Subject: a walking drummer for the collectors' range

Hello,

We supply museum shops and collectors, and they keep asking for an old-style wind-up toy. We would like a key-wound tin drummer soldier. He should step forward over a table on his own legs and beat a drum as he goes. There is no battery, and the key comes off. We expect to sell 50,000 a year.

He should be tall enough for a shelf, but our carton leaves 145 mm in height, 70 mm in width and 70 mm in depth for the figure. Please keep him under 120 g without the key, for the small-parcel rate.

No more than four turns of the key should give at least 10 seconds of action, 60 drum beats and 200 mm of walking on a smooth table. Winding should need no more than 120 N mm at the key, which older fingers can manage. People do push on when the spring is full, so 250 N mm must not damage anything. We want 500 full windings without a repair.

He will be handled a lot in shops. A drum that sits a little high or low, as hand-built ones do, must neither stop him nor silence him.

The works cost, with key, should stay under 4 euros. That matters more to us than fine detail.

He will be built by a works that makes small pressed-metal goods. They cannot get printed sheet, so all colour goes on after forming. Assembly is by hand at benches, and they do no soldering or welding.

Could you send us a proposal?

Kind regards

---

**What one winding must pay for**

The figure has to walk and drum from one spring. I aim for 130 mm in height and about 95 g. His weight is then 0.93 N, and each step lifts it.

The hardest target is 60 beats in four key turns. I plan on three working turns, so that the spring keeps some torque at the end. That asks for at least 20 beats a turn. The 10 second run sets the pace, and hand assembly at 4 euros sets how the pieces are joined.

**Key from the side, all shafts parallel**

A key in his back would need a crown wheel to turn the drive towards the legs. I put the key in his right side. Winding arbor, leg crank and arm crank then run left to right in plain holes of two 0.5 mm steel plates, 13 mm apart. The price is that the arbor crosses the right leg, which gets a window for it.

**Enough beats**

The simple way to move the arms is a wire link from each leg crank to its shoulder. It gives two beats per crank turn. With a 1:6 first stage, even four key turns make only 48 beats, so links lose.

Instead, the arms have their own crank:

- A 48-tooth main wheel drives an 8-leaf pinion on the leg crank, 1:6.
- A 44-tooth second wheel on that crank drives a 22-tooth arm gear, 1:2.

Three key turns make 18 leg-crank turns, 36 arm-crank turns and 72 beats. The arm crank's two pins stand half a turn apart, so the beats alternate evenly.

**A drum that may sit high or low**

A rigid link would force the stick down to a fixed height. A high drum would stall the motor and a low one would stay silent. So the crank only lifts. Its pin raises a ledge in the arm's plate, slips off the tip, and the arm falls until the drum stops it. Throw and pin radius together are 2.5 mm and act 7.5 mm from the shoulder, which lifts the arm about 18°.

**Standing on one foot**

The legs hang on two eccentrics of 1.3 mm throw, half a turn apart. A slotted tiller above each eccentric slides on the shoulder rod, 16.8 mm away, and the sole is 51.8 mm below. Each foot therefore swings 1.3 × 68.6/16.8 = 5.3 mm either way. Two steps make at most 21 mm per crank turn. I expect about 17 mm after slip.

The inner edge of a sole is 8.5 mm from his middle, so on one plain foot he would fall inwards. Two prongs on each sole reach 5.7 mm past the middle and carry him while the other foot is up. Leg, sole and prongs are one 0.6 mm stamping.

**The spring**

The strip is 5.5 × 0.25 mm and about 566 mm long. It gives 2π × 206,000 × 5.5 × 0.25³/(12 × 566) = 16 N mm a turn. One and a half turns stay in after a run, so it works from 74 down to 24 N mm.

The stress when wound is 6 × 74/(5.5 × 0.25²) = 1,290 MPa. A 0.30 mm strip of the same length would reach 1,550 MPa over the same turns, about nine tenths of the strength of strip at 50 HRC. A barrel would add a cup and a lid, so the coil stays open and hooks over a bridge of the frame.

**Torque along the train**

| Axis | Needed | Available, run down |
|---|---|---|
| Leg crank, lifting the body | 0.93 N × 1.3 mm = 1.2 N mm | 24/6 = 4 N mm |
| Leg crank, lifting the arms | 0.05 N × 15/7.5 × 1.5 mm × 2 = 0.3 N mm | the same 4 N mm |

The rest covers friction and the governor. I estimate that the greased toy needs 18 N mm at the main wheel.

When wound, the first mesh carries 74/9.6 = 7.7 N. On the 2.2 mm leg crank, over 13 mm, that bends the shaft to about 24 MPa. Each 1.5 mm pivot presses on its 0.5 mm plate with about 7.7/2/(1.5 × 0.5) = 5 MPa. Whether greased plain holes wear too far at that is for the 500 windings to show.

**Holding the pace**

To last 10 s, 18 crank turns may run no faster than 1.8 a second on average. Friction alone would not hold that through a threefold fall in torque. A second 1:5.5 stage drives a 12-tooth star wheel, which rocks a weighted pallet about 119 times a second at that limit. The pallet's inertia sets the pace. It is 1.5 mm thick against a 0.6 mm star, so end play cannot part them.

**Pieces that suit the works and the price**

The shells are 0.3 mm steel sheet, tinned and painted after forming. At 0.5 mm, they would add two thirds of their 45 g, about 30 g, and break the 120 g limit. Tunic and head are split at the side seam, so each half is open towards its punch.

At 50,000 a year, dies pay for themselves:

- **Wheels, plates, legs and key** are stamped.
- **Shafts, rods, sticks and bushes** are cold-headed, with little waste. Their shoulders place the wheels.
- **Eccentrics, arm gear and rod socket** are acetal mouldings. The eccentrics let the leg crank stay a straight shaft that passes through 1.6 mm holes. One flat along both its ends sets two identical eccentrics half a turn apart.
- **Stick tips** are turned from brass bar.

The figure and its key have 47 pieces, joined by folded tabs, stakes and press fits. There are no screws, bought parts, cables or hoses.

**Putting him together**

1. Wheels go onto their shafts, each to a shoulder.
2. The frame lies in a nest, and shafts and spring are set into it and greased.
3. The side plate goes on. The pivots and journals end at different heights, from 7.4 to 10.2 mm from the middle, so it meets them one by one. The bottom plate then ties the two sides together.
4. Legs go on, then eccentrics, then guides.
5. The motor is tabbed into the tunic's back, and the front closes with seven clasps on the tunic and five on the head.
6. Each arm is offered up raised, clear of drum and crank pin, and its rod is pressed home.

He is greased for life and is not meant to be opened.

**Check against the brief**

| Target | Verdict |
|---|---|
| Height 145 mm | Met: 130 mm over the top clasp |
| Width 70 mm | Met: 63.2 mm over the shoulder rods' heads |
| Depth 70 mm | Met: about 63 mm from drum to heel at the longest step |
| 120 g | Met: about 95 g |
| Four key turns, 60 beats | To be tested; the gearing gives 72 beats in three turns. If dry friction rises to 30 N mm, (74 − 30)/16 = 2.75 turns still give 66 |
| 10 s | To be tested; I expect about 14 s |
| 200 mm walk | To be tested; 18 × 17 = about 306 mm |
| 120 N mm to wind | To be tested; 74 for the spring, 90 to 100 with the ratchet |
| 250 N mm at the full stop | Missed with the softest sheet; the key's neck, 4.2 × 1.2 mm, twists through at about 0.72 × 3.8 × 127 = 350 if the steel yields at 220 MPa, but at 0.72 × 3.8 × 81 = 222 with the 140 MPa that DC01 is sure to have. It needs a larger neck or a steel of higher guaranteed yield, and the spring's two ends must hold as well, which is to be tested |
| 500 windings | To be tested; the spring works up to 1,290 MPa |
| Drum high or low | Met for a drum up to 5 mm high, which leaves about 8° of fall, or 1 mm low: the stick's tip is 27 mm ahead of the shoulder, so the ledge then drops 1 × 7.5/27 = 0.3 mm, and the pin has 0.5 mm to pass under it |
| Handling in shops | Not shown; drops, and pulls on arms, sticks and legs, are to be tested |
| Colour after forming, no soldering or welding | Met |
| 4 euros | Not costed; stampings, headed shafts, tabs and shared left and right pieces serve it, but the works must price pieces, dies and bench time before release |

**Weak spots**

- The prongs give only 5.7 mm of support past the middle, so he needs a level, smooth table.
- The key's neck may twist when someone forces it. This one I can't accept: it stays open until the neck or its steel is changed.
- Paint after forming gives plain colours, without printed detail.
- The key is loose and can be lost.

design.py (build123d, millimetres) builds the pieces and their assembly, and ends with product, the parts list, where each made piece names the folder of its shop programs. Part 1 of 2:

FILE: design.py
"""Key-wound tinplate drummer soldier. He faces -Y; the key enters from his right, -X."""
from functools import cache
from math import acos, asin, atan2, cos, degrees, dist, hypot, pi, radians, sin, sqrt, tan

from build123d import *


# ---- Stock and tabs
TIN = 0.3
STEEL = 0.5  # frame and arm plates
LEG_T = 0.6  # legs with their soles
WHEEL_T = 0.6  # stamped wheels
PIVOT_D, BODY_D, SEAT_D = 1.5, 2.2, 2.4  # steps of the headed shafts; a seat is knurled
ARM_WIRE = 2.0  # arm crank and shoulder rods, which stand far out of the frame
PLAY = 0.1  # a shaft in its hole; each side of a tab in its slot
GRIP = 0.08  # interference of stampings that are pressed on
KNURL_GRIP = 0.05  # that of brass and acetal
CHAMFER, POINT = 0.3, 0.5  # lead-ins; the pointed ends of shafts, which find their holes
COLLAR_H, COLLAR_LEAD = 0.5, 0.2  # a drawn collar, and the die's round at its mouth
TAB_W, TAB_L = 3.0, 2.2
TAB_GAP = 0.04  # spring-back under a folded tab

# ---- Seam clasps: a tab of the front half is folded back through an ear of the back half
STEP = TIN + 0.05  # the back half is this much smaller, and slips into the front
LAP = 0.6
EAR_W, EAR_REACH, EAR_ROOT, EAR_RAMP_R, EAR_CREST = 5.0, 1.6, 1.1, 0.75, 0.2
CLASP_L, CLASP_R = 2.8, 0.35

# ---- Tunic; heights from the hem, corners as (half size, height, radius)
TUNIC_H = 56.0
CHEST_D, BELT_D, SKIRT_FLARE, BELT_Z = 15.8, 14.9, 3, 18.0  # from the seam; the back is shaped like the front
TUNIC_OUTLINE = [(19.4, TUNIC_H, 6.2), (20.3, 41.0, 40), (20.3, 30.8, 20), (17.2, 22.8, 9), (21.8, -6.0, 0)]
TUNIC_SIDE = [(11.6, 58.0, 0), (CHEST_D, 43.5, 22), (CHEST_D, 32.5, 20), (BELT_D, 25.2, 14), (BELT_D, BELT_Z, 20),
              (BELT_D + 26 * tan(radians(SKIRT_FLARE)), BELT_Z - 26, 0)]
FRONT_EDGE_R, BACK_EDGE_R, HEM_R = 5.6, 3.6, 2.4
TUNIC_CLASPS = [(10.7, TUNIC_H), (19.8, 47.2), (19.9, 30.8), (0, 0)]  # the last, under the hem
KEYHOLE_D = 6.5
LEG_GAP_X, LEG_GAP_D = (8.1, 17.1), 9.8  # openings under the hem
CHEST_X, WAIST_X = TUNIC_OUTLINE[1][0], TUNIC_OUTLINE[3][0]
ROD_HOLE_D, CRANK_HOLE_D, CRANK_NOTCH_W = 2.3, 5.6, 5.2  # in the sides, behind the arms

# ---- Head; heights from the foot of the collar
HEAD_H, HEAD_R, HEAD_Z = 44.0, 12.5, 17.4
COLLAR_R, BRIM_R, CROWN_R = 7.6, 7.9, 8.9
NECK_FILLET, CROWN_FILLET = 2.5, 1.6
HEAD_CLASPS = [(0, HEAD_H), (BRIM_R, 32.0), (HEAD_R, HEAD_Z)]
NOSE_Z, NOSE_R, NOSE_H = 15.2, 3.4, 0.45
NECK_TABS, NECK_STOCK = (35, 90, 145), 5.0  # tabs of each half that fold under the shoulders, from the seam

# ---- Gear train; (y, z) from the winding arbor
ARBOR_Z = 13.0  # above the hem
MODULE, SHIFT, BACKLASH, CUT_BACKLASH, ROOT_R = 0.4, 0.3, 0.05, 0.02, 0.1
MAIN_TEETH, SECOND_TEETH, ARM_TEETH, PINION_TEETH = 48, 44, 22, 8
ARM_CRANK_BEARING, ESCAPE_BEARING = 124, 55  # directions from the leg crank
STAR_TEETH, STAR_R, STAR_ROOT_R, STAR_LAND = 12, 5.8, 4.2, 1.5
PALLET_SPAN, PALLET_T, PALLET_TIP_R, PALLET_WEDGE, PALLET_TEETH = 10.6, 1.5, 5.4, 70, 3.5
PALLET_INNER_FACE, PALLET_OUTER_FACE, PALLET_SWING = 1.9, 2.4, 8
BOB_D, BOB_REACH, BOB_NECK, PALLET_ARCH, PALLET_ELBOW = 8.5, 4.5, 5.6, 3.0, 5.7
LEG_THROW, ARM_THROW = 1.3, 1.5  # the left ones stand half a turn from the right
ARM_CRANK_START, ARM_CRANK_BEND_R, ARM_PIN_END = 15.0, 3.0, 23.5  # from the middle; the pins pass right through the arm plates


def polar(radius, angle, centre=(0, 0)):
    return centre[0] + radius * cos(radians(angle)), centre[1] + radius * sin(radians(angle))


def bearing_of(a, b):
    return degrees(atan2(b[1] - a[1], b[0] - a[0]))


ARBOR = (0, 0)
LEG_CRANK = (0, MODULE * (MAIN_TEETH + PINION_TEETH) / 2)
ARM_CRANK = polar(MODULE * (SECOND_TEETH + ARM_TEETH) / 2, ARM_CRANK_BEARING, LEG_CRANK)
ESCAPE = polar(MODULE * (SECOND_TEETH + PINION_TEETH) / 2, ESCAPE_BEARING, LEG_CRANK)
PALLET = polar(PALLET_SPAN, 90, ESCAPE)
SHOULDER = (-2.5, 27.8)

# ---- Motor frame
FRAME_IN = 6.5  # half the room between the plates
FRAME_OUT = FRAME_IN + STEEL
THRUST_X = FRAME_IN - PLAY  # where the shoulders of the shafts stand
FRAME_HALF, FRAME_FOOT, FRAME_TOP, FRAME_CORNER = 12.8, -10.6, 35.0, 5.0
BEND_R, RELIEF = 0.5, 0.8
BRIDGE_W = 6.0
ANCHOR_W, ANCHOR_OFFSET, ANCHOR_REACH, ANCHOR_FACES = 4.0, 7.0, 9.9, 207  # the front bridge lies along the spring's pull
ANCHOR = polar(ANCHOR_REACH, ANCHOR_FACES - 90, polar(ANCHOR_OFFSET, ANCHOR_FACES))
BRIDGES = [(ANCHOR, ANCHOR_FACES, ANCHOR_W), ((11.25, 0.5), 0, BRIDGE_W), ((-4.5, 33.4), 90, BRIDGE_W)]  # place, the way it faces, width
BACK_LUGS = [(8.5, BELT_D), (24.5, CHEST_D)]  # height, and the tunic's half depth there
LUG_W = 5.4
FOOT_TANG_Y, FOOT_TANG_L, BOTTOM_HALF = 5.0, 0.6, 9.0
GUIDE_T, GUIDE_Z, GUIDE_H, GUIDE_HALF, GUIDE_TANG_W, GUIDE_TANG_L = 0.8, -6.4, 4.0, 9.4, 2.4, 1.6

# ---- Arbor, spring and ratchet; stations from the middle toward the key
ARBOR_D, CORE_D, KEY_SQUARE, RATCHET_SQUARE, SQUARE_R = 2.9, 6.0, 2.4, 4.3, 0.65
MAIN_SEAT_D, RING_SEAT_D, ARBOR_BODY_D, ARBOR_PIVOT_D = 4.2, 3.7, 3.5, 4.0
KEY_END, KEY_ROOT, CORE_TO, MAIN_X = 17.5, 12.8, -0.5, 0.3  # the square's root stops the key outside the right leg's flanges
RATCHET_SEAT_END, RING_X = MAIN_X - PLAY / 2, MAIN_X + WHEEL_T + PLAY / 2
SLIT_W, SLIT_FLOOR = 0.8, -0.9  # sawn in from the far end, right across the core
SPRING_W, SPRING_T, SPRING_PITCH, SPRING_HALF_TURNS = 5.5, 0.25, 0.46, 28
SPRING_HOOK_R, SPRING_TANG_L, SPRING_TAIL_R, SPRING_TAIL_L = 0.4, 5.0, 0.5, 4.0
SET_UP_TURNS = 1.5  # the wind that is left after a run; three turns more all but close the coil
RATCHET_T, RATCHET_R, TONGUE_R, TONGUE_B, TONGUE_ARC, TONGUE_CUT = 0.3, 8.8, 5.4, 1.4, 55, 0.6
PAWL_L, PAWL_RISE, PAWL_BEND_R = 2.8, 22, 1.2  # a pawl's driving corner stands in the middle of the wheel's thickness
WINDOWS, WINDOW_L, WINDOW_X = 8, 2.0, (4.4, 7.2)  # wide enough for a pawl's outer corner to swing through
ARBOR_RING_D, RING_T = 7.0, 0.5

# ---- Shafts; stations from the middle toward the key
LEG_CRANK_END, ESCAPE_END, SPINDLE_END, SOCKET_END, JOURNAL_END, ARBOR_END = 10.2, 9.4, 8.8, 8.2, 7.8, 7.4  # they enter the side plate one by one
PINION_L, SECOND_X, ESCAPE_PINION_X, SEAT_L = 2.4, 2.3, 1.4, 1.3
STOP_D, STOP_L, WIRE_STOP_D = 3.6, 0.8, 2.8  # upset collars that the pallet and the arm gear are pressed against
ARM_HUB_D, ARM_JOURNAL_D, DRAFT = 6.4, 5.2, 0.5  # the cranked ends pass the journals' holes
ECCENTRIC_X, ECCENTRIC_D, ECCENTRIC_RIM_D, ECCENTRIC_FLOOR, CRANK_FLAT = 7.3, 6.0, 7.6, 0.8, 0.45
ECCENTRIC_GRIP = 0.1  # over the knurl of the leg crank's ends, which is no larger than the pivots
SOCKET_D, SOCKET_SPIGOT_D, SOCKET_WEB = 4.3, 3.7, 1.0

# ---- Legs; from the crank pin, X outward from the web's inner face
LEG_X, LEG_L, LEG_W, LEG_BEND_R = 8.5, 51.8, 10.6, 0.3
LIP_H, TILLER_W = 6.0, 5.0  # two lips slide on the frame, and a slotted tiller on the shoulder rod
THIGH_WINDOW = (7.55, 6.0)  # in the right leg, round the arbor
FLANGE_TOP, FLANGE_X = -4.5, 3.6  # the channel runs from the ankle up through its guides
COVER_Z, COVER_X, COVER_R = (-45.0, -21.5), (2.7, 8.0), 1.3
COVER_TABS, COVER_TAB_W, COVER_TAB_L = (-35.5, -25.0), 2.6, 1.3
BOOT_L, BOOT_W, BOOT_H, BOOT_CORNER_R, BOOT_EDGE_R = 37.0, 18.0, 7.9, 4.0, 2.8
BOOT_DRAFT, WELT, BOOT_AHEAD = 3, 0.2, 1.5
BOOT_TAB_Y, INSTEP_TAB_Y, INSTEP_TAB_W = 12.8, 7.0, 2.0
PRONG_Y, PRONG_W, PRONG_ROOT, PRONG_L, PRONG_DROP, PRONG_BEND_R = (-12.0, 10.4), 3.6, 1.0, 13.0, 1.4, 8

# ---- Arms; the left one lying level, X outward from the plate's inner face, the hand toward -Y
ARM_X, ARM_REACH, SLEEVE_R, HAND_R = 22.3, 32.5, 5.5, 6.0
ELBOW, TOE_IN, ELBOW_R = 11.0, 14, 2.0
CUFF, UPPER_TAB, ARM_TAB_W, ARM_TAB_L, UPPER_NOTCH_W = 20.0, 5.0, 2.6, 2.8, 4.2
DIMPLE_AT, DIMPLE_L, DIMPLE_W, DIMPLE_R, DIMPLE_DEPTH, DIMPLE_DIP = 2.35, 3.0, 2.8, 1.0, 0.3, 6  # the forearm's tabs are sunk in the plate
ARM_REST, ARM_LIFT = 29.4, 20  # below level with the stick on the drum; the rise from there
TRIP_D, TRIP_ARC, LEDGE_TIP, LEDGE_R = 5.7, 120, 7.8, 0.25  # the crank pin lifts a ledge and slips off its tip
BUSH_D, BUSH_L, SPIGOT_D, STAKE_D, STAKE_H = 4.2, 1.6, 3.0, 3.6, 0.4
ROD_HALF, ROD_HEAD_D, ROD_HEAD_H = 31.0, 2.8, 0.6  # a head that is upset beforehand stands clear of the sleeve
STICK_D, STICK_AT, STICK_DIP, STICK_LEAN = 2.0, (25.4, -0.9), 40, 41
STICK_REACH, STICK_TAIL = 21.3, 15.4  # from the plate to each end
STICK_EXIT_L, STICK_EXIT_ANGLE = 3.1, 17  # the slot in the sleeve
STICK_PLAY = 0.05  # the tail in the plate's slot; the knurled seat that follows it is tight there
PINCH_AT, PINCH_W, PINCH_T, PINCH_L, PINCH_TURN = -10.2, 2.9, 1.2, 3.0, 127  # on edge to the sleeve, so that the jaws pass it
TIP_L, TIP_D, TIP_NECK_D, TIP_BORE, TIP_SOCKET, TIP_EDGE_R = 6.5, 4.6, 3.6, STICK_D - KNURL_GRIP, 3.5, 0.5

# ---- Drum; heights from its middle
DRUM_R, DRUM_H, RIM_R, RIM_H, SKIN_R, SKIN_DROP = 10.6, 23.0, 11.3, 2.1, 8.7, 0.3
DRUM_Z, DRUM_STAND_OFF = 0.6, 11.9  # above the hem; its axis from the skirt
DRUM_TABS, DRUM_TAB_W, DRUM_TAB_L, DRUM_WINDOW_W, DRUM_WINDOW_H = 3, 1.6, 1.4, 3.0, 3.4  # the rear two pairs
DRUM_FOOT_X, DRUM_FOOT_Z, DRUM_TOE_L = 4.0, (-4.6, 9.2), 6.5  # each foot hooks under the hem
DRUM_TANG_Z, DRUM_TANG_W = (3.7, 7.6), 2.8

KEY_T, KEY_L, WING_D, WING_PITCH, WING_HOLE, WING_WAIST = 1.2, 32.0, 10.0, 14.5, 3.0, 7.0
SHANK_L, KEY_NECK_W, KEY_NECK_R = 19.0, 4.2, 0.6
KEY_FLARE_L = 4.0  # the neck flares on the seam's side, to keep its width beside the flap's relief
KEY_SOCKET, KEY_BEND_R = KEY_SQUARE + PLAY, 0.6  # the shank is folded square over its whole length
KEY_AT, KEY_BEARING = (34, -2), 80

LEG_POSE, ARM_POSE = -90, 12  # direction of each right crank pin


# ---------------------------------------------------------------- Sketches and tabs

def strip(moves, thick, start=(0, 0), heading=0):
    """Edge view of a bent strip. A move is a straight length, or (mean radius, angle) of a bend, to the left if positive."""
    sides = []
    for side in (thick / 2, -thick / 2):
        here, way, edges = polar(side, heading + 90, start), heading, []
        for move in moves:
            if isinstance(move, tuple):
                turn = 90 if move[1] > 0 else -90
                radius = move[0] - side * turn / 90
                centre = polar(radius, way + turn, here)
                middle, there = (polar(radius, way - turn + move[1] * part, centre) for part in (0.5, 1))
                edges.append(Edge.make_three_point_arc(here, middle, there))
                way += move[1]
            else:
                there = polar(move, way, here)
                edges.append(Edge.make_line(here, there))
            here = there
        sides.append(edges)
    left, right = sides
    ends = [Edge.make_line(left[0] @ 0, right[0] @ 0), Edge.make_line(left[-1] @ 1, right[-1] @ 1)]
    face = Face(Wire([ends[0], *right, ends[1], *left]))
    return face if face.normal_at().Z > 0 else -face


def run_of(moves):
    return sum(m[0] * radians(abs(m[1])) if isinstance(m, tuple) else m for m in moves)


def joggle(offset, radius):
    """Two opposed bends that shift a strip or wire to the left by offset."""
    angle = degrees(acos(1 - abs(offset) / (2 * radius))) * (1 if offset > 0 else -1)
    return [(radius, angle), (radius, -angle)]


def rounded_polygon(corners):
    """A face through corners (x, y, radius)."""
    with BuildSketch() as outline:
        with BuildLine():
            Polyline([c[:2] for c in corners], close=True)
        make_face()
        for x, y, radius in corners:
            if radius:
                fillet(outline.vertices().sort_by_distance((x, y, 0))[0], radius)
    face = outline.face()
    return face if face.normal_at().Z > 0 else -face


def stepped(start, steps, points=(POINT, POINT), leads=()):
    """Half section (r, z) of a headed shaft from start. A step is (diameter, where it ends); both ends are pointed,
    and the steps numbered in leads begin with a chamfer."""
    side = []
    for k, (d, end) in enumerate(steps):
        side += [(d / 2 - POINT, start), (d / 2, start + POINT)] if k in leads else [(d / 2, start)]
        side.append((d / 2, start := end))
    (first, low), (last, high) = side[0], side[-1]
    return [(0, low), (first - points[0], low), (first, low + points[0]), *side[1:-1], (last, high - points[1]), (last - points[1], high), (0, high)]


def turned(outline):
    with BuildPart() as body:
        with BuildSketch(Plane.XZ):
            add(rounded_polygon([(r, z, 0) for r, z in outline]))
        revolve(axis=Axis.Z)
    return body.part


def along_rim(section, width, radius=None):
    """Carries a section (X outward, Y along the wall) for width along a rim that is straight or has that radius."""
    with BuildPart() as piece:
        if radius:
            axis, angle = Axis((-radius, 0, 0), (0, 1, 0)), degrees(width / radius)
            revolve(section.rotate(axis, -angle / 2), axis, angle)
        else:
            extrude(section, width / 2, both=True)
    return piece.part


def seat(rim, spot, way, inside):
    """Plane on a rim at spot (X outward, Y the way that a tab leaves), and the rim's radius there."""
    edge = rim.edges().sort_by_distance(spot)[0]
    point, radius = edge.closest_points(spot)[0], None
    if edge.geom_type == GeomType.CIRCLE:
        outward, radius = (point - edge.arc_center).normalized(), round(edge.radius, 6)
    else:
        outward = (edge @ 1 - edge @ 0).cross(Vector(way)).normalized()
        outward *= 1 if outward.dot(point - Vector(inside)) > 0 else -1
    return Plane(point, x_dir=outward, z_dir=outward.cross(Vector(way))), radius


def tab(moves, thick, width, folded=True, radius=None):
    """A round-ended tab that leaves the wall -thick < X < 0 along +Y; straight until it is folded."""
    corner = min(0.48 * width, 0.9 * moves[-1])
    moves = moves if folded else [run_of(moves)]
    heading = 90 + sum(m[1] for m in moves if isinstance(m, tuple))
    section = strip(moves, thick, (-thick / 2, 0), 90)
    way = Vector(polar(1, heading))
    one, other = section.vertices().sort_by(Axis((0, 0, 0), way))[-2:]
    with BuildPart() as piece:
        add(along_rim(section, width, radius))
        with BuildSketch(Plane((Vector(one) + Vector(other)) / 2 - way * corner, x_dir=way, z_dir=Vector(polar(1, heading + 90)))):
            Rectangle(corner + 1, 2 * width, align=(Align.MIN, Align.CENTER))
            RectangleRounded(2 * corner + 0.06, 1.08 * width, corner, mode=Mode.SUBTRACT)
        extrude(amount=2, both=True, mode=Mode.SUBTRACT)
    return piece.part


def fold_over(sheet, thick, way=1, length=TAB_L):
    """Moves of a tab that passes a sheet and is laid flat on its far face."""
    return [sheet + TAB_GAP - thick / 2, (thick, 90 * way), length]


def both_sides(spots):
    return sorted({(side * x, z) for x, z in spots for side in (1, -1)})


def clasp_seats(seam, spots, y, way):
    rim = seam.outer_wire().moved(Plane.XZ.offset(-y).location)
    return [seat(rim, (x, y, z), (0, way, 0), (0, y, seam.center().Y)) for x, z in both_sides(spots)]


CLASP_MOVES = [(CLASP_R, -180), CLASP_L]


def clasp_tabs(seam, spots, folded):
    """Tabs of a front half, each bent back on itself round the bar of an ear."""
    return [plane * tab(CLASP_MOVES, TIN, TAB_W, folded, radius) for plane, radius in clasp_seats(seam, spots, 0, 1)]


EAR_MOVES = [*joggle(-2 * STEP, EAR_RAMP_R), EAR_REACH - EAR_CREST]


def clasp_ears(seam, spots):
    """Notches in the rim of a back half, and the pierced ears that step out of them over the front."""
    notches, ears = [], []
    for plane, radius in clasp_seats(seam, spots, EAR_ROOT, -1):
        notches.append(plane * along_rim(strip([3], 2, (0, 0), 90), EAR_W + 2 * TIN, radius))
        window = along_rim(strip([EAR_ROOT + 1], 3, (0, -1), 90), TAB_W + 2 * PLAY, radius)
        ears.append(plane * (tab(EAR_MOVES, TIN, EAR_W, radius=radius) - window))
    return notches, ears


def inset_by(face, inset):
    with BuildSketch() as smaller:
        add(face)
        if inset:
            offset(amount=-inset, kind=Kind.INTERSECTION)
    return smaller.face()


def teeth(count, shift, backlash=BACKLASH):
    """Involute teeth of 20 degrees, one of them on +X."""
    pressure, pitch = radians(20), MODULE * count / 2
    base, root, tip = pitch * cos(pressure), pitch - MODULE * (1.25 - shift), pitch + MODULE * (1 + shift)
    thickness = MODULE * (pi / 2 + 2 * shift * tan(pressure)) - backlash
    foot = max(base, root)
    flank = []
    for radius in (foot + (tip - foot) * part for part in (0, 0.15, 0.5, 1)):
        roll = acos(base / radius)
        flank.append((radius, degrees(thickness / (2 * pitch) + tan(pressure) - pressure - tan(roll) + roll)))
    with BuildSketch() as wheel:
        with BuildLine():
            for k in range(count):
                middle = 360 * k / count
                for side in (-1, 1):
                    Spline([polar(r, middle + side * half) for r, half in flank])
                    if foot > root:
                        Line(polar(root, middle + side * flank[0][1]), polar(foot, middle + side * flank[0][1]))
                ThreePointArc(*(polar(tip, middle + side * flank[-1][1]) for side in (-1, 0, 1)))
                ThreePointArc(*(polar(root, middle + 180 / count + side * (180 / count - flank[0][1])) for side in (-1, 0, 1)))
        make_face()
    return wheel.sketch


# ---------------------------------------------------------------- Tunic

@cache
def tunic_seam(inset):
    return inset_by(rounded_polygon([*TUNIC_OUTLINE, *((-x, z, r) for x, z, r in reversed(TUNIC_OUTLINE))]), inset)


@cache
def tunic_form(inset, edge_r=FRONT_EDGE_R):
    """Solid half of the tunic, from the seam toward -Y."""
    side = rounded_polygon([(5, TUNIC_SIDE[0][1], 0), *((-d, z, r) for d, z, r in TUNIC_SIDE), (5, TUNIC_SIDE[-1][1], 0)])
    with BuildPart() as form:
        extrude(Plane.XZ * tunic_seam(inset), CHEST_D + 1, dir=(0, -1, 0))
        extrude(Plane.YZ * inset_by(side, inset), TUNIC_H, both=True, mode=Mode.INTERSECT)
        breast = [e for f in form.faces() if f.normal_at().Y < -0.5 for e in f.edges()]
        walls = [e for f in form.faces() if abs(f.normal_at().Y) < 0.01 and f.normal_at().Z > -0.9 for e in f.edges()]
        fillet([e for e in breast if e in walls], edge_r - inset)
        split(bisect_by=Plane.XY.offset(inset))
        fillet([e for e in form.faces().sort_by(Axis.Z)[0].edges() if e.center().Y < -0.1], HEM_R - inset)
    return form.part


def seam_of(form):
    """The seam face of a solid half, laid on XY."""
    return Plane.XZ.to_local_coords(form.faces().filter_by(Plane.XZ).sort_by(Axis.Y)[-1])


def back_of(form, shift, lap):
    """A solid half turned to the back, with a straight band toward the front."""
    with BuildPart() as back:
        add(mirror(form, Plane.XZ.offset(-shift / 2), mode=Mode.PRIVATE))
        extrude(Plane.XZ.offset(-shift) * seam_of(form), shift + lap, dir=(0, -1, 0))
    return back.part


SKIRT = Location((0, -BELT_D, BELT_Z), (-SKIRT_FLARE, 0, 0))
DRUM_PLACE = SKIRT * Location((0, -DRUM_STAND_OFF, DRUM_Z - BELT_Z))


def side_openings():
    """The keyhole in the right side, and the gaps for the legs under the hem."""
    with BuildSketch(Plane.YZ.offset(-WAIST_X - 1)) as keyhole:
        with Locations((0, ARBOR_Z)):
            Circle(KEYHOLE_D / 2)
    with BuildSketch() as gaps:
        with GridLocations(sum(LEG_GAP_X), 0, 2, 1):
            RectangleRounded(LEG_GAP_X[1] - LEG_GAP_X[0], 2 * LEG_GAP_D, 1)
    return [*keyhole.sketch.faces(), *gaps.sketch.faces()]


def rod_holes():
    """Closed, so that they back up the shoulder rods."""
    with BuildSketch(Plane.YZ.offset(CHEST_X), Plane.YZ.offset(-CHEST_X)) as holes:
        with Locations((SHOULDER[0], SHOULDER[1] + ARBOR_Z)):
            Circle(ROD_HOLE_D / 2)
    return holes.sketch.faces()


def crank_notch():
    """The room for a crank pin, open to the seam, which lies at X = 0."""
    with BuildSketch() as notch:
        with Locations((ARM_CRANK[0], 0)):
            Circle(CRANK_HOLE_D / 2)
            Rectangle(CHEST_D, CRANK_NOTCH_W, align=(Align.MIN, Align.CENTER))
    return notch.face()


def neck_slots(back):  # for the head's tabs
    centre, radius, drop, way = neck_of(back)
    span = degrees((TAB_W + 2 * PLAY) / radius)
    with BuildSketch(Plane.XY.offset(TUNIC_H - drop)) as slots:
        for angle in (way * a - span / 2 for a in NECK_TABS):
            add(strip([(radius - TIN / 2, span)], TIN + 2 * PLAY, polar(radius - TIN / 2, angle, centre), angle + 90))
    return slots.sketch.faces()


def drum_slots():  # for the drum's tangs
    with BuildSketch(Plane.XZ.offset(BELT_D)) as slots:
        with Locations(both_sides([(DRUM_FOOT_X, (DRUM_PLACE * Pos(0, DRUM_STAND_OFF, z)).position.Z) for z in DRUM_TANG_Z])):
            Rectangle(TIN + 2 * PLAY, DRUM_TANG_W + 2 * PLAY)
    return slots.sketch.faces()


def motor_slots():  # for the motor's tabs
    with BuildSketch(Plane.XZ.offset(-BELT_D)) as slots:
        with Locations([(side * (FRAME_IN + STEEL / 2), z + ARBOR_Z) for side in (1, -1) for z, _ in BACK_LUGS]):
            Rectangle(STEEL + 2 * PLAY, TAB_W + 2 * PLAY)
    return slots.sketch.faces()


def front_openings():
    return [*side_openings(), *rod_holes(), *neck_slots(back=False), *drum_slots()]


def back_openings():
    return [*side_openings(), *neck_slots(back=True), *motor_slots()]


def make_tunic_front(folded=True, pierced=True):
    openings, notch = front_openings() if pierced else [], crank_notch()
    with BuildPart() as shell:
        add(tunic_form(0))
        add(tunic_form(TIN), mode=Mode.SUBTRACT)
        extrude(Plane.YZ * Pos(0, ARM_CRANK[1] + ARBOR_Z) * notch, 2 * CHEST_X, both=True, mode=Mode.SUBTRACT)
        for opening in openings:
            extrude(opening, HEM_R, both=True, mode=Mode.SUBTRACT)
        add(clasp_tabs(seam_of(tunic_form(0)), TUNIC_CLASPS, folded))
    return shell.part


def make_tunic_back(pierced=True):
    openings = back_openings() if pierced else []
    notches, ears = clasp_ears(seam_of(tunic_form(STEP, BACK_EDGE_R)), TUNIC_CLASPS)
    with BuildPart() as shell:
        add(back_of(tunic_form(STEP, BACK_EDGE_R), 0, LAP))
        add([back_of(tunic_form(STEP + TIN, BACK_EDGE_R), 0, LAP), *notches], mode=Mode.SUBTRACT)
        for opening in openings:
            extrude(opening, HEM_R, both=True, mode=Mode.SUBTRACT)
        add(ears)
    return shell.part


# ---------------------------------------------------------------- Head with hat and collar

@cache
def head_form(inset, nose=False):
    """Solid half of hat, head and collar, from the seam toward -Y; the collar runs on below its foot, as stock for the tabs."""
    chin, brim = (HEAD_Z + way * sqrt(HEAD_R**2 - r**2) for way, r in ((-1, COLLAR_R), (1, BRIM_R)))
    with BuildSketch() as profile:
        with BuildLine():
            Polyline((0, HEAD_H), (CROWN_R, HEAD_H), (BRIM_R, brim))
            ThreePointArc((BRIM_R, brim), (HEAD_R, HEAD_Z), (COLLAR_R, chin))
            Polyline((COLLAR_R, chin), (COLLAR_R, -NECK_STOCK), (0, -NECK_STOCK))
            mirror(about=Plane.YZ)
        make_face()
        for x, z, radius in ((CROWN_R, HEAD_H, CROWN_FILLET), (BRIM_R, brim, NECK_FILLET), (COLLAR_R, chin, NECK_FILLET)):
            fillet([profile.vertices().sort_by_distance((side * x, z, 0))[0] for side in (1, -1)], radius)
    with BuildPart() as form:
        with BuildSketch(Plane.XZ):
            add(inset_by(profile.face(), inset))
            split(bisect_by=Plane.YZ)
        revolve(axis=Axis((0, 0, 0), (0, 0, -1)), revolution_arc=180)
        if nose:
            angle = degrees(asin((NOSE_Z - HEAD_Z) / HEAD_R))
            r, z = polar(HEAD_R + NOSE_H - NOSE_R, angle, (0, HEAD_Z))
            with Locations((0, -r, z)):
                Sphere(NOSE_R - inset, rotation=(0, 0, 90))
    return form.part


def neck_of(back):
    """Centre and radius of a half collar, how far its foot lies below the front's, and the way that it faces along Y."""
    return ((0, EAR_ROOT), COLLAR_R - STEP, STEP, 1) if back else ((0, 0), COLLAR_R, 0, -1)


def neck_tabs(back, folded):
    centre, radius, drop, way = neck_of(back)
    seats = [Plane((*polar(radius, way * a, centre), -drop), x_dir=polar(1, way * a), z_dir=polar(1, way * a + 90)) for a in NECK_TABS]
    return [plane * tab(fold_over(TIN, TIN), TIN, TAB_W, folded, radius) for plane in seats]


def collar_trim(back):
    """What is cut away below the collar's foot; the back's lap steps up over the tunic's front."""
    with BuildPart() as scrap:
        with Locations((0, 0, -neck_of(back)[2])):
            Box(4 * COLLAR_R, 4 * COLLAR_R, 2 * NECK_STOCK, align=(Align.CENTER, Align.CENTER, Align.MAX))
        if back:
            with Locations((0, PLAY, PLAY)):
                Box(4 * COLLAR_R, COLLAR_R, NECK_STOCK, align=(Align.CENTER, Align.MAX, Align.MAX))
    return scrap.part


def make_head_front(folded=True):
    with BuildPart() as shell:
        add(head_form(0, True))
        add([head_form(TIN, True), collar_trim(back=False)], mode=Mode.SUBTRACT)
        add([*clasp_tabs(seam_of(head_form(0)), HEAD_CLASPS, folded), *neck_tabs(False, folded)])
    return shell.part


def make_head_back(folded=True):
    notches, ears = clasp_ears(seam_of(head_form(STEP)), HEAD_CLASPS)
    with BuildPart() as shell:
        add(back_of(head_form(STEP), EAR_ROOT, LAP))
        add(back_of(head_form(STEP + TIN), EAR_ROOT, LAP), mode=Mode.SUBTRACT)
        add([collar_trim(back=True), *notches], mode=Mode.SUBTRACT)
        add([*ears, *neck_tabs(True, folded)])
    return shell.part


# ---------------------------------------------------------------- Drum

DRUM_TAB_ANGLES = [-90 + 360 * k / DRUM_TABS for k in range(DRUM_TABS)]


def make_drum_wall(folded=True):
    mean, bend, land = DRUM_R - TIN / 2, 1.5 * TIN, 2 * TIN
    knee = hypot(mean + bend, land)
    lean = degrees(asin((DRUM_FOOT_X + bend) / knee))
    gap = lean + degrees(asin(land / knee))
    foot = strip([land, (bend, gap - 90), DRUM_STAND_OFF - knee * cos(radians(lean))], TIN, polar(mean, 90 - gap), 180 - gap)
    window_z = DRUM_H / 2 - RIM_H + TIN / 2 + TAB_GAP
    sole, top = DRUM_FOOT_Z
    hem = [(DRUM_PLACE.inverse() * Pos(0, y, 0)).position for y in (-BELT_D, DRUM_TOE_L - CHEST_D)]
    toe = rounded_polygon([(DRUM_STAND_OFF, sole, 0), (hem[1].Y, sole, 2.5), (hem[1].Y, hem[1].Z - TAB_GAP, 0.5),
                           (hem[0].Y, hem[0].Z - TAB_GAP, 0), (DRUM_STAND_OFF, hem[0].Z - TAB_GAP, 0)])
    with BuildPart() as wall:
        extrude(strip([(mean, 180 - gap)], TIN, (0, -mean), 0), DRUM_H / 2, both=True)
        extrude(foot.moved(Pos(0, 0, sole)), top - sole)
        extrude(Plane.YZ.offset(DRUM_FOOT_X) * toe, TIN / 2, both=True)
        with Locations([(DRUM_FOOT_X + TIN / 2, DRUM_STAND_OFF, z) for z in DRUM_TANG_Z]):
            add(tab(fold_over(TIN, TIN, -1), TIN, DRUM_TANG_W, folded))
        mirror(about=Plane.YZ)
        for angle in DRUM_TAB_ANGLES:
            with BuildSketch(Plane(polar(DRUM_R - 1, angle), x_dir=polar(1, angle + 90), z_dir=polar(1, angle))):
                with Locations((0, window_z - DRUM_WINDOW_H + DRUM_WINDOW_W / 2)):
                    Circle(DRUM_WINDOW_W / 2)
                    Rectangle(DRUM_WINDOW_W, DRUM_WINDOW_H - DRUM_WINDOW_W / 2, align=(Align.CENTER, Align.MIN))
                mirror(about=Plane.XZ)
            extrude(amount=2, mode=Mode.SUBTRACT)
    return wall.part


def drum_head_section(skirt):
    """Sunk skin, raised hoop, and a skirt that ends so far below the hoop's top."""
    rise, corner = joggle(SKIN_DROP, 1.0), 2.5 * TIN
    hoop = RIM_R - TIN / 2 - corner - SKIN_R - 2 * sin(radians(rise[0][1]))
    return strip([SKIN_R, *rise, hoop, (corner, -90), skirt - TIN / 2 - corner], TIN, (0, TIN / 2 - SKIN_DROP))


DRUM_TAB_MOVES = [(TIN, 90), DRUM_TAB_L]
DRUM_TAB_SEATS = [Plane((*polar(RIM_R, angle), TIN - RIM_H), x_dir=polar(1, angle), z_dir=polar(1, angle + 90)) for angle in DRUM_TAB_ANGLES]


def make_drum_head(folded=True):
    with BuildPart() as head:
        revolve(Plane.YZ * drum_head_section(RIM_H), Axis.Z)
        with Locations(DRUM_TAB_SEATS):
            add(tab(DRUM_TAB_MOVES, TIN, DRUM_TAB_W, folded))
    return head.part


# ---------------------------------------------------------------- Legs

SOLE_Z = -LEG_L
BOOT_X = WELT + BOOT_W / 2
TILLER_L, TILLER_ANGLE = dist(LEG_CRANK, SHOULDER), bearing_of(polar(LEG_THROW, -90, LEG_CRANK), SHOULDER)  # the sole is level with the pin at its lowest
BOOT_TABS = [(side, y, width) for way in (1, -1)  # side, place from the boot's middle, width
             for side, y, width in ((1, way * BOOT_TAB_Y, TAB_W), (-1, BOOT_AHEAD + way * INSTEP_TAB_Y, INSTEP_TAB_W))]


def leg_stamping(window):
    """Leg, sole and the two prongs that carry the toy while the other foot is up: one stamping."""
    knee, bend = LEG_BEND_R + LEG_T, LEG_BEND_R + LEG_T / 2
    web, ankle = LEG_W - 2 * knee, SOLE_Z + knee + 2 * RELIEF
    with BuildPart() as leg:
        with BuildSketch(Plane.YZ):
            SlotCenterPoint(polar((TILLER_L + LEG_THROW) / 2, TILLER_ANGLE), (0, 0), TILLER_W)
            with Locations((0, SOLE_Z + knee)):
                Rectangle(web, LIP_H / 2 + 2 * RELIEF - SOLE_Z - knee, align=(Align.CENTER, Align.MIN))
            Circle((ECCENTRIC_D + 1.5 * PLAY) / 2, mode=Mode.SUBTRACT)
            with Locations(polar(TILLER_L, TILLER_ANGLE)):
                SlotCenterToCenter(2 * LEG_THROW + 0.6, ARM_WIRE + 2 * PLAY, rotation=TILLER_ANGLE, mode=Mode.SUBTRACT)
            if window:
                with Locations((0, -LEG_CRANK[1])):
                    SlotOverall(*THIGH_WINDOW, mode=Mode.SUBTRACT)
        extrude(amount=LEG_T)
        for side in (1, -1):
            edge = (LEG_T / 2, side * web / 2)
            extrude(strip([(bend, 90 * side), LEG_X - FRAME_OUT - PLAY - LEG_BEND_R], LEG_T, edge, 90 * side), LIP_H / 2, both=True)
            flange = strip([(bend, -90 * side), FLANGE_X - knee], LEG_T, edge, 90 * side)
            extrude(flange.moved(Pos(0, 0, ankle)), FLANGE_TOP - ankle)
        with Locations([(COVER_X[0] - PLAY, 0, z) for z in COVER_TABS]):
            Box(2 * TIN, 2 * LEG_W, COVER_TAB_W + 2 * PLAY, align=(Align.MAX, Align.CENTER, Align.CENTER), mode=Mode.SUBTRACT)
        extrude(Plane.XZ * strip([(bend, 90)], LEG_T, (LEG_T / 2, SOLE_Z + knee), -90), web / 2, both=True)
        with BuildSketch(Plane.XY.offset(SOLE_Z)):
            with Locations((BOOT_X, -BOOT_AHEAD)):
                RectangleRounded(BOOT_W + 2 * WELT, BOOT_L + 2 * WELT, BOOT_CORNER_R + WELT)
                for side, y, width in BOOT_TABS:
                    with Locations((side * BOOT_W / 2, y)):
                        Rectangle(2 * (TIN + PLAY), width + 2 * PLAY, mode=Mode.SUBTRACT)
            Rectangle(2 * knee, web, mode=Mode.SUBTRACT)
            with Locations([(0, side * (web + RELIEF) / 2) for side in (1, -1)]):
                Rectangle(2 * (knee + LEG_T), RELIEF, mode=Mode.SUBTRACT)
        extrude(amount=LEG_T)
        with Locations([Plane((0, y, SOLE_Z + LEG_T), x_dir=(0, 0, 1), z_dir=(0, -1, 0)) for y in PRONG_Y]):
            add(tab([PRONG_ROOT, (PRONG_BEND_R, PRONG_DROP), PRONG_L], LEG_T, PRONG_W))
    return leg.part


def make_leg_left():
    return leg_stamping(window=False)


def make_leg_right():
    return mirror(leg_stamping(window=True), Plane.XZ)


def make_leg_cover(folded=True):
    half, bend = LEG_W / 2 + STEP, COVER_R - TIN / 2
    with BuildPart() as cover:
        side = strip([half - COVER_R, (bend, 90), COVER_X[1] - COVER_R - COVER_X[0]], TIN, (COVER_X[1] - TIN / 2, 0), 90)
        extrude(side.moved(Pos(0, 0, COVER_Z[0])), COVER_Z[1] - COVER_Z[0])
        with Locations([Plane((COVER_X[0], half, z), x_dir=(0, 1, 0), z_dir=(0, 0, 1)) for z in COVER_TABS]):
            add(tab([(TIN, 90), COVER_TAB_L], TIN, COVER_TAB_W, folded))
        mirror(about=Plane.XZ)
    return cover.part


@cache
def boot_form(inset):
    with BuildPart() as form:
        with BuildSketch():
            RectangleRounded(BOOT_W - 2 * inset, BOOT_L - 2 * inset, BOOT_CORNER_R - inset)
        extrude(amount=BOOT_H - inset, taper=BOOT_DRAFT)
        fillet(form.faces().sort_by(Axis.Z)[-1].edges(), BOOT_EDGE_R - inset)
    return form.part


def boot_notch():
    with BuildSketch() as notch:
        with Locations((-BOOT_X, BOOT_AHEAD)):
            RectangleRounded(2 * (COVER_X[1] + PLAY), LEG_W + 2 * (STEP + PLAY), 0.4)
    return notch.sketch


def boot_seat(side, y):
    return Plane((side * BOOT_W / 2, y, 0), x_dir=(side, 0, 0), z_dir=(0, side, 0))


def make_boot_left(folded=True):
    with BuildPart() as boot:
        add(boot_form(0))
        add(boot_form(TIN), mode=Mode.SUBTRACT)
        extrude(boot_notch(), BOOT_H + 1, both=True, mode=Mode.SUBTRACT)
        for side, y, width in BOOT_TABS:
            with Locations(boot_seat(side, y)):
                add(tab(fold_over(LEG_T, TIN), TIN, width, folded))
    return boot.part


def make_boot_right(folded=True):
    return mirror(make_boot_left(folded), Plane.XZ)


# ---------------------------------------------------------------- Arms

def toed_in(side):  # the bend at the elbow
    return Pos(-side * ELBOW_R, -ELBOW) * Rot(0, 0, -side * TOE_IN) * Pos(side * ELBOW_R, ELBOW)


FOREARM = toed_in(1)
STICK_WAY = Vector(-cos(radians(STICK_LEAN)), *polar(sin(radians(STICK_LEAN)), 180 + STICK_DIP))
STICK_POINT = (FOREARM * Pos(STEEL / 2, -STICK_AT[0], STICK_AT[1])).position
FOREARM_OUT = Vector(polar(1, -TOE_IN))
STICK_PLACE = Plane(STICK_POINT, x_dir=STICK_WAY.cross(FOREARM_OUT), z_dir=STICK_WAY).location * Rot(0, 0, PINCH_TURN)
STICK_SLANT = radians(STICK_WAY.get_angle(-FOREARM_OUT))
STICK_SEAT = (STEEL + WIRE_STOP_D * sin(STICK_SLANT)) / (2 * cos(STICK_SLANT))  # half the seat's length, up to the collar that stops on the plate
CRANK_REACH = dist(SHOULDER, ARM_CRANK)
LEDGE_ANGLE = bearing_of(SHOULDER, ARM_CRANK) - ARM_REST  # the ledge points at the crank's axis when the stick lies on the drum


@cache
def arm_outline(inset):
    """Sleeve and hand from the side: X is the arm's Y, Y its Z."""
    hand = (HAND_R - ARM_REACH, 0)
    lean = 90 - degrees(asin((HAND_R - SLEEVE_R) / -hand[0]))
    with BuildSketch() as outline:
        with BuildLine():
            ThreePointArc(*(polar(SLEEVE_R - inset, a) for a in (-lean, 0, lean)))
            ThreePointArc(*(polar(HAND_R - inset, a, hand) for a in (lean, 180, -lean)))
            for a in (lean, -lean):
                Line(polar(SLEEVE_R - inset, a), polar(HAND_R - inset, a, hand))
        make_face()
    return outline.face()


@cache
def arm_form(inset):
    with BuildPart() as form:
        with BuildSketch(Plane.YZ.offset(STEEL)):
            add(arm_outline(inset))
            split(bisect_by=Plane.ZX)
        revolve(axis=Axis((STEEL, 0, 0), (0, 1, 0)), revolution_arc=180)
    return form.part


def arm_tab_seats(spots=((-CUFF, HAND_R), (-CUFF, -HAND_R), (-ARM_REACH, 0))):
    rim = (Plane.YZ.offset(STEEL) * arm_outline(0)).outer_wire()
    return [seat(rim, (STEEL, y, z), (-1, 0, 0), (STEEL, -CUFF, 0)) for y, z in spots]


def upper_tab_seat():
    return arm_tab_seats([(-UPPER_TAB, HAND_R)])[0][0]


FOREARM_TAB = [STEEL + TAB_GAP - TIN / 2, (TIN, 90 + DIMPLE_DIP), ARM_TAB_L]


def upper_tab_reach():
    return (FOREARM * upper_tab_seat().location).position.X


def arm_tabs(folded):
    """Three tabs fold into the forearm's dimples; a longer one reaches the plate behind the elbow, and folds aslant."""
    tabs = [plane * tab(FOREARM_TAB, TIN, ARM_TAB_W, folded, radius) for plane, radius in arm_tab_seats()]
    plane, reach = upper_tab_seat(), upper_tab_reach()
    if not folded:
        return [*tabs, plane * tab(fold_over(reach, TIN), TIN, ARM_TAB_W, folded)]
    slanted = plane * Rot(-TOE_IN, 0, 0) * Pos(0, -1, 0) * tab(fold_over(reach + 1, TIN), TIN, ARM_TAB_W * cos(radians(TOE_IN)))
    return [*tabs, slanted.split(Plane.YZ.offset(STEEL), Keep.BOTTOM)]


ROD_AXIS = Axis((0, 0, 0), (1, 0, 0)).located(FOREARM.inverse())

STICK_AXIS = Axis(STICK_POINT, -STICK_WAY).located(FOREARM.inverse())


def through_sleeve(axis):
    return arm_form(TIN / 2).find_intersection_points(axis)[-1][0]


def stick_exit():
    centre = through_sleeve(STICK_AXIS)
    with BuildSketch() as slot:
        with Locations((centre.Y, centre.Z)):
            SlotOverall(STICK_EXIT_L, STICK_D + PLAY, rotation=STICK_EXIT_ANGLE)
    return slot.face()


def make_arm_shell_left(folded=True):
    tabs, slot = arm_tabs(folded), stick_exit()
    with BuildPart() as shell:
        add(arm_form(0))
        add(arm_form(TIN), mode=Mode.SUBTRACT)
        add(tabs)
        extrude(Plane.YZ * slot, 2 * HAND_R, dir=(1, 0, 0), mode=Mode.SUBTRACT)
        with BuildSketch(Plane(ROD_AXIS.position, z_dir=ROD_AXIS.direction)):
            Circle((ARM_WIRE + PLAY) / 2)
        extrude(amount=2 * HAND_R, mode=Mode.SUBTRACT)
    return shell.part


def make_arm_shell_right(folded=True):
    return mirror(make_arm_shell_left(folded), Plane.YZ)


def trip_notch():
    """The room that the crank pin sweeps, however far the arm is raised, less a quarter: the ledge that it lifts."""
    path = CenterArc((0, 0), CRANK_REACH, 0, TRIP_ARC)
    with BuildSketch() as notch:
        SlotArc(path, TRIP_D)
        with Locations((LEDGE_TIP, 0)):
            Rectangle(TRIP_D, TRIP_D, align=(Align.MIN, Align.MAX), mode=Mode.SUBTRACT)
        fillet(notch.vertices().filter_by(lambda v: v.X > CRANK_REACH), LEDGE_R)
    return notch.face().moved(Rot(0, 0, LEDGE_ANGLE))


def dimple(lift):
    """A recess with sloping walls just inside a tab's notch; X outward, Y out of the plate's inner face."""
    with BuildPart() as recess:
        for spread in (0, DIMPLE_DEPTH):
            with BuildSketch(Plane.XZ.offset(lift + DIMPLE_DEPTH - STEEL - spread)):
                with Locations((-DIMPLE_AT, 0)):
                    RectangleRounded(DIMPLE_L + 2 * spread, DIMPLE_W + 2 * spread, DIMPLE_R + spread)
        loft()
    return recess.part


def make_arm_plate_left(dimpled=True):
    way, seats = STICK_AXIS.direction, [plane for plane, _ in arm_tab_seats()]
    notch, bump, recess = trip_notch(), dimple(STEEL), dimple(0)
    with BuildPart() as flat:
        with BuildSketch(Plane.YZ) as outline:
            add(arm_outline(0))
            add(notch, mode=Mode.SUBTRACT)
            fillet(outline.vertices().sort_by_distance((-CRANK_REACH, -SLEEVE_R, 0))[0], 2 * LEDGE_R)
            Circle((SPIGOT_D + 0.05) / 2, mode=Mode.SUBTRACT)
            with Locations((-STICK_AT[0], STICK_AT[1])):
                length = (STICK_D + STEEL * hypot(way.Y, way.Z)) / abs(way.X)
                SlotOverall(length + STICK_PLAY, STICK_D + STICK_PLAY, rotation=degrees(atan2(way.Z, way.Y)), mode=Mode.SUBTRACT)
        extrude(amount=STEEL)
        if dimpled:
            with Locations(seats):
                add(bump)
                add(recess, mode=Mode.SUBTRACT)
        for planes, width in ((seats, ARM_TAB_W + 2 * PLAY), ([upper_tab_seat()], UPPER_NOTCH_W)):
            with Locations(planes):
                Box(2 * (TIN + 2 * PLAY), 4 * STEEL, width, mode=Mode.SUBTRACT)
    elbow = Plane.XZ.offset(ELBOW)
    upper, lower = (flat.part.split(elbow, keep) for keep in (Keep.BOTTOM, Keep.TOP))
    with BuildPart() as plate:
        add(upper)
        revolve(upper.faces().sort_by(Axis.Y)[0], Axis((-ELBOW_R, -ELBOW, 0), (0, 0, -1)), TOE_IN)
        with Locations(FOREARM):
            add(lower)
    return plate.part


def make_arm_plate_right(dimpled=True):
    return mirror(make_arm_plate_left(dimpled), Plane.YZ)


def make_shoulder_bush(staked=True):
    bore = ARM_WIRE + PLAY
    lip = STAKE_H * (STAKE_D**2 - bore**2) / (SPIGOT_D**2 - bore**2)
    with BuildPart() as bush:
        Cylinder(BUSH_D / 2, BUSH_L, align=(Align.CENTER, Align.CENTER, Align.MAX))
        Cylinder(SPIGOT_D / 2, STEEL + (0 if staked else lip), align=(Align.CENTER, Align.CENTER, Align.MIN))
        if staked:
            with Locations((0, 0, STEEL)):
                Cylinder(STAKE_D / 2, STAKE_H, align=(Align.CENTER, Align.CENTER, Align.MIN))
        chamfer(bush.edges().sort_by(Axis.Z)[0], CHAMFER)
        Hole(bore / 2)
    return bush.part


def shoulder_rod_outline():
    return stepped(SOCKET_WEB / 2, [(ARM_WIRE, ROD_HALF), (ROD_HEAD_D, ROD_HALF + ROD_HEAD_H)], (POINT, CHAMFER))


def make_shoulder_rod():
    """A headed pin from each side, through arm, tunic and tiller; its knurled end is pressed to the floor of the socket."""
    return turned(shoulder_rod_outline())


def make_rod_socket():  # a pillar between the plates
    waist = SOCKET_D / 2 - THRUST_X * tan(radians(DRAFT))
    bore, spigot = (ARM_WIRE - KNURL_GRIP) / 2, SOCKET_SPIGOT_D / 2
    half = [(0, SOCKET_WEB / 2), (bore, SOCKET_WEB / 2), (bore, SOCKET_END - CHAMFER), (bore + CHAMFER / 2, SOCKET_END),
            (spigot - CHAMFER / 2, SOCKET_END), (spigot, SOCKET_END - CHAMFER), (spigot, THRUST_X), (waist, THRUST_X)]
    return turned([*((r, -z) for r, z in half), (SOCKET_D / 2, 0), *reversed(half)])


def stick_outline():
    return stepped(-STICK_TAIL, [(STICK_D, -STICK_SEAT), (STICK_D + STICK_PLAY + GRIP, STICK_SEAT), (WIRE_STOP_D, STICK_SEAT + STOP_L),
                                 (STICK_D, STICK_REACH - TIP_L + TIP_SOCKET)], (CHAMFER, CHAMFER))


def make_stick(pinched=True):
    """It goes in tail first, and its knurl is pressed into the plate up to the collar; the tail is then pinched outside the sleeve."""
    with BuildPart() as stick:
        add(turned(stick_outline()))
        if pinched:
            with Locations((0, 0, PINCH_AT)):
                Box(PINCH_W, PINCH_W, PINCH_L, align=(Align.CENTER, Align.CENTER, Align.MAX), mode=Mode.SUBTRACT)
            with BuildSketch(Plane.XY.offset(PINCH_AT)):
                SlotOverall(PINCH_W, PINCH_T)
            extrude(amount=-PINCH_L)
    return stick.part


def make_stick_tip():
    with BuildPart() as tip:
        Cone(TIP_NECK_D / 2, TIP_D / 2, TIP_L, align=(Align.CENTER, Align.CENTER, Align.MIN))
        fillet(tip.edges().sort_by(Axis.Z)[-1], TIP_EDGE_R)
        Cylinder(TIP_BORE / 2, TIP_SOCKET, align=(Align.CENTER, Align.CENTER, Align.MIN), mode=Mode.SUBTRACT)
    return tip.part


# ---------------------------------------------------------------- Motor frame: X toward the back, Y up, Z along the arbor

def frame_plate(arbor_d):
    """Outline, bearing holes and guide slots that both sides of the frame share."""
    with BuildSketch() as plate:
        add(rounded_polygon([(side * FRAME_HALF, z, r) for side, z, r in ((1, FRAME_FOOT, 1), (1, FRAME_TOP, FRAME_CORNER), (-1, FRAME_TOP, FRAME_CORNER - 2), (-1, FRAME_FOOT, 1))]))
        for z, depth in BACK_LUGS:
            with Locations((0, z)):
                Rectangle(depth - STEP - TIN, LUG_W, align=(Align.MIN, Align.CENTER))
        for centre, d in ((ARBOR, arbor_d), (LEG_CRANK, PIVOT_D), (ESCAPE, PIVOT_D), (PALLET, PIVOT_D), (SHOULDER, SOCKET_SPIGOT_D), (ARM_CRANK, ARM_JOURNAL_D + PLAY / 2)):
            with Locations(centre):
                Circle((d + PLAY) / 2, mode=Mode.SUBTRACT)
        with Locations([(side * GUIDE_HALF, GUIDE_Z) for side in (1, -1)]):
            Rectangle(GUIDE_T + 2 * PLAY, GUIDE_TANG_W + 2 * PLAY, mode=Mode.SUBTRACT)
    return plate.sketch


def edge_seat(spot, angle, side):
    """Plane on the edge of the plate on that side: X out of its outer face, Y the way that the edge faces."""
    return Plane((*spot, side * FRAME_OUT), x_dir=(0, 0, side), z_dir=polar(side, angle + 90))


def frame_tabs(side, folded):
    """Two tabs through the tunic's back and two tangs through the bottom plate, all folded inward."""
    back = [edge_seat((depth - STEP - TIN, z), 0, side) * tab(fold_over(TIN, STEEL), STEEL, TAB_W, folded) for z, depth in BACK_LUGS]
    foot = [edge_seat((way * FOOT_TANG_Y, FRAME_FOOT), -90, side) * tab(fold_over(STEEL, STEEL, length=FOOT_TANG_L), STEEL, TAB_W, folded) for way in (1, -1)]
    return back + foot


def make_motor_frame(folded=True):
    """The right plate, with three bridges across to the left one; the mainspring hooks over the front one."""
    bend = BEND_R + STEEL / 2
    with BuildPart() as frame:
        with BuildSketch(Plane.XY.offset(-FRAME_OUT)):
            add(frame_plate(ARBOR_D))
            for spot, angle, width in BRIDGES:
                with Locations(Pos(*polar(-bend, angle, spot)) * Rot(0, 0, angle)):
                    Rectangle(2 * FRAME_IN, width, align=(Align.MIN, Align.CENTER), mode=Mode.SUBTRACT)
                    with Locations([(-STEEL, way * (width + RELIEF) / 2) for way in (1, -1)]):
                        Rectangle(2 * FRAME_IN, RELIEF, align=(Align.MIN, Align.CENTER), mode=Mode.SUBTRACT)
        extrude(amount=STEEL)
        for spot, angle, width in BRIDGES:
            bridge = strip([(bend, 90), 2 * FRAME_IN - BEND_R], STEEL, (-STEEL / 2, 0), 90)
            extrude(edge_seat(polar(-bend, angle, spot), angle, -1) * bridge, width / 2, both=True)
            with Locations(Plane((*polar(STEEL / 2, angle, spot), FRAME_IN), x_dir=polar(1, angle), z_dir=polar(1, angle - 90))):
                add(tab(fold_over(STEEL, STEEL), STEEL, TAB_W, folded))
        add(frame_tabs(-1, folded))
    return frame.part


def make_side_plate(folded=True):
    with BuildPart() as plate:
        with BuildSketch(Plane.XY.offset(FRAME_IN)):
            add(frame_plate(ARBOR_PIVOT_D))
            with Locations([Pos(*spot) * Rot(0, 0, angle) for spot, angle, _ in BRIDGES]):
                Rectangle(STEEL + 2 * PLAY, TAB_W + 2 * PLAY, mode=Mode.SUBTRACT)
        extrude(amount=STEEL)
        add(frame_tabs(1, folded))
    return plate.part


def make_bottom_plate():
    """Ties the plates together; the legs slide on its long edges."""
    with BuildPart() as plate:
        with BuildSketch():
            RectangleRounded(2 * (LEG_X - PLAY), 2 * BOTTOM_HALF, 1)
            with GridLocations(2 * FRAME_IN + STEEL, 2 * FOOT_TANG_Y, 2, 2):
                Rectangle(STEEL + 2 * PLAY, TAB_W + 2 * PLAY, mode=Mode.SUBTRACT)
        extrude(amount=-STEEL)
    return plate.part


GUIDE_RISE = LEG_X + FLANGE_X + PLAY + GUIDE_T / 2 - FRAME_OUT


def make_leg_guide(folded=True):
    """A stirrup over the leg's flanges; X outward from the frame's outer face."""
    bend = BEND_R + GUIDE_T / 2
    with BuildPart() as guide:
        extrude(strip([GUIDE_HALF - bend, (bend, 90), GUIDE_RISE - bend], GUIDE_T, (GUIDE_RISE, 0), 90), GUIDE_H / 2, both=True)
        with Locations(Plane((0, GUIDE_HALF + GUIDE_T / 2, 0), x_dir=(0, 1, 0), z_dir=(0, 0, 1))):
            add(tab(fold_over(STEEL, GUIDE_T, -1, GUIDE_TANG_L), GUIDE_T, GUIDE_TANG_W, folded))
        mirror(about=Plane.XZ)
    return guide.part


# ---------------------------------------------------------------- Clockwork: Z along the shafts, toward the key

def arbor_outline(end=KEY_END):
    """Before the squares and the slit are formed. A cone leads the spring's eye onto the core."""
    corners = 2 * ((RATCHET_SQUARE / 2 - SQUARE_R) * sqrt(2) + SQUARE_R)
    return stepped(-ARBOR_END, [(ARBOR_PIVOT_D, -THRUST_X), (CORE_D, CORE_TO), (corners, RATCHET_SEAT_END), (MAIN_SEAT_D, RING_X),
                                (RING_SEAT_D, RING_X + SEAT_L), (ARBOR_BODY_D, THRUST_X), (ARBOR_D, end)], (ARBOR_END - FRAME_OUT, POINT), leads=[1])


def make_arbor():
    """A slit core for the spring's tang, a square for the ratchet disc, seats for main wheel and ring, and a square for the key."""
    with BuildPart() as arbor:
        add(turned(arbor_outline()))
        for size, start, end in ((KEY_SQUARE, KEY_ROOT, KEY_END), (RATCHET_SQUARE, CORE_TO, RATCHET_SEAT_END)):
            with BuildSketch(Plane.XY.offset(start)):
                Circle(CORE_D)
                RectangleRounded(size, size, SQUARE_R, mode=Mode.SUBTRACT)
            extrude(amount=end - start, mode=Mode.SUBTRACT)
        with BuildSketch(Plane.XY.offset(SLIT_FLOOR)):
            Rectangle(2 * CORE_D, SLIT_W)
        extrude(amount=-SLIT_FLOOR - ARBOR_END, mode=Mode.SUBTRACT)
    return arbor.part


def spring_path():
    """Start and moves of the run-down spring as seen from the key: a tang through the arbor's slit, half turns that grow
    from the core, a tangent, and a hook round the front bridge's edge."""
    lead, growth = degrees(asin(SLIT_W / CORE_D)), SPRING_PITCH / 2
    radii = [(CORE_D + SPRING_T) / 2 + k * growth for k in range(SPRING_HALF_TURNS)]
    y, z = polar(ANCHOR_W / 2 - sqrt((SPRING_TAIL_R - SPRING_T / 2) ** 2 - (STEEL / 2) ** 2), ANCHOR_FACES - 90, ANCHOR)
    centre, eye = (growth, 0), (-y, z)
    span, step = dist(centre, eye), radii[-1] - SPRING_TAIL_R
    heading = bearing_of(centre, eye) + degrees(asin(step / span))
    coils = zip(radii, [180 - lead, *[180] * (SPRING_HALF_TURNS - 2), 90 + heading])
    start = polar(radii[0] - SPRING_HOOK_R, lead, (-SPRING_TANG_L, -SPRING_HOOK_R))
    return start, [SPRING_TANG_L, (SPRING_HOOK_R, 90 + lead), *coils, sqrt(span**2 - step**2),
                   (SPRING_TAIL_R, 450 - ANCHOR_FACES - heading), SPRING_TAIL_L]


def make_mainspring():
    start, moves = spring_path()
    with BuildPart() as spring:
        extrude(strip(moves, SPRING_T, start), SPRING_W)
    return spring.part


PAWL_MOVES = [(PAWL_BEND_R + RATCHET_T / 2, PAWL_RISE), PAWL_L]
PAWL_TIP = (PAWL_BEND_R + RATCHET_T) * sin(radians(PAWL_RISE)) + PAWL_L * cos(radians(PAWL_RISE))


def make_ratchet_disc():
    """Two tongues with raised ends drop into the main wheel's windows."""
    wide = TONGUE_B + 2 * TONGUE_CUT
    with BuildPart() as disc:
        with BuildSketch():
            Circle(RATCHET_R)
            RectangleRounded(RATCHET_SQUARE + PLAY / 2, RATCHET_SQUARE + PLAY / 2, SQUARE_R - PLAY, mode=Mode.SUBTRACT)
            start = polar(TONGUE_R, -TONGUE_ARC)
            with PolarLocations(0, 2):
                add(strip([(TONGUE_R, TONGUE_ARC), run_of(PAWL_MOVES) + TONGUE_CUT], wide, start, 90 - TONGUE_ARC), mode=Mode.SUBTRACT)
                add(strip([(TONGUE_R, TONGUE_ARC)], TONGUE_B, start, 90 - TONGUE_ARC))
        extrude(amount=RATCHET_T)
        for side in (1, -1):
            pawl = Plane((side * TONGUE_R, 0, RATCHET_T / 2), x_dir=(0, side, 0), z_dir=(side, 0, 0)) * strip(PAWL_MOVES, RATCHET_T)
            extrude(pawl, TONGUE_B / 2, both=True)
    return disc.part


def make_main_wheel():
    with BuildPart() as wheel:
        with BuildSketch():
            add(teeth(MAIN_TEETH, -SHIFT), rotation=180 / MAIN_TEETH)
            Circle((MAIN_SEAT_D + PLAY) / 2, mode=Mode.SUBTRACT)
            with PolarLocations(0, WINDOWS):
                with Locations((sum(WINDOW_X) / 2, PAWL_TIP + 0.02 - WINDOW_L / 2)):
                    RectangleRounded(WINDOW_X[1] - WINDOW_X[0], WINDOW_L, 0.25, mode=Mode.SUBTRACT)
        extrude(amount=WHEEL_T)
    return wheel.part


def with_collar(outline, thick=WHEEL_T, axle=SEAT_D):
    """A stamping with a collar drawn round its hole. It is pressed on rounded mouth first, until it lies against a shoulder."""
    with BuildPart() as wheel:
        extrude(outline, thick, dir=(0, 0, 1))
        Cylinder((axle - GRIP + thick) / 2, thick + COLLAR_H, align=(Align.CENTER, Align.CENTER, Align.MIN))
        Hole((axle - GRIP) / 2)
        fillet(wheel.faces().sort_by(Axis.Z)[0].inner_wires()[0].edges(), COLLAR_LEAD)
    return wheel.part


def make_second_wheel():
    return with_collar(teeth(SECOND_TEETH, -SHIFT))


def star():
    pitch = 360 / STAR_TEETH
    tooth = ((STAR_R, -STAR_LAND), (STAR_R, STAR_LAND), (STAR_ROOT_R, pitch / 2 - STAR_LAND), (STAR_ROOT_R, pitch / 2 + STAR_LAND))
    return rounded_polygon([(*polar(r, k * pitch + a), 0) for k in range(STAR_TEETH) for r, a in tooth])


def make_escape_wheel():
    return with_collar(star())


PINION_D = MODULE * (PINION_TEETH + 2 + 2 * SHIFT)
PALLET_X = ESCAPE_PINION_X - (WHEEL_T + PALLET_T) / 2  # in the middle of the star wheel
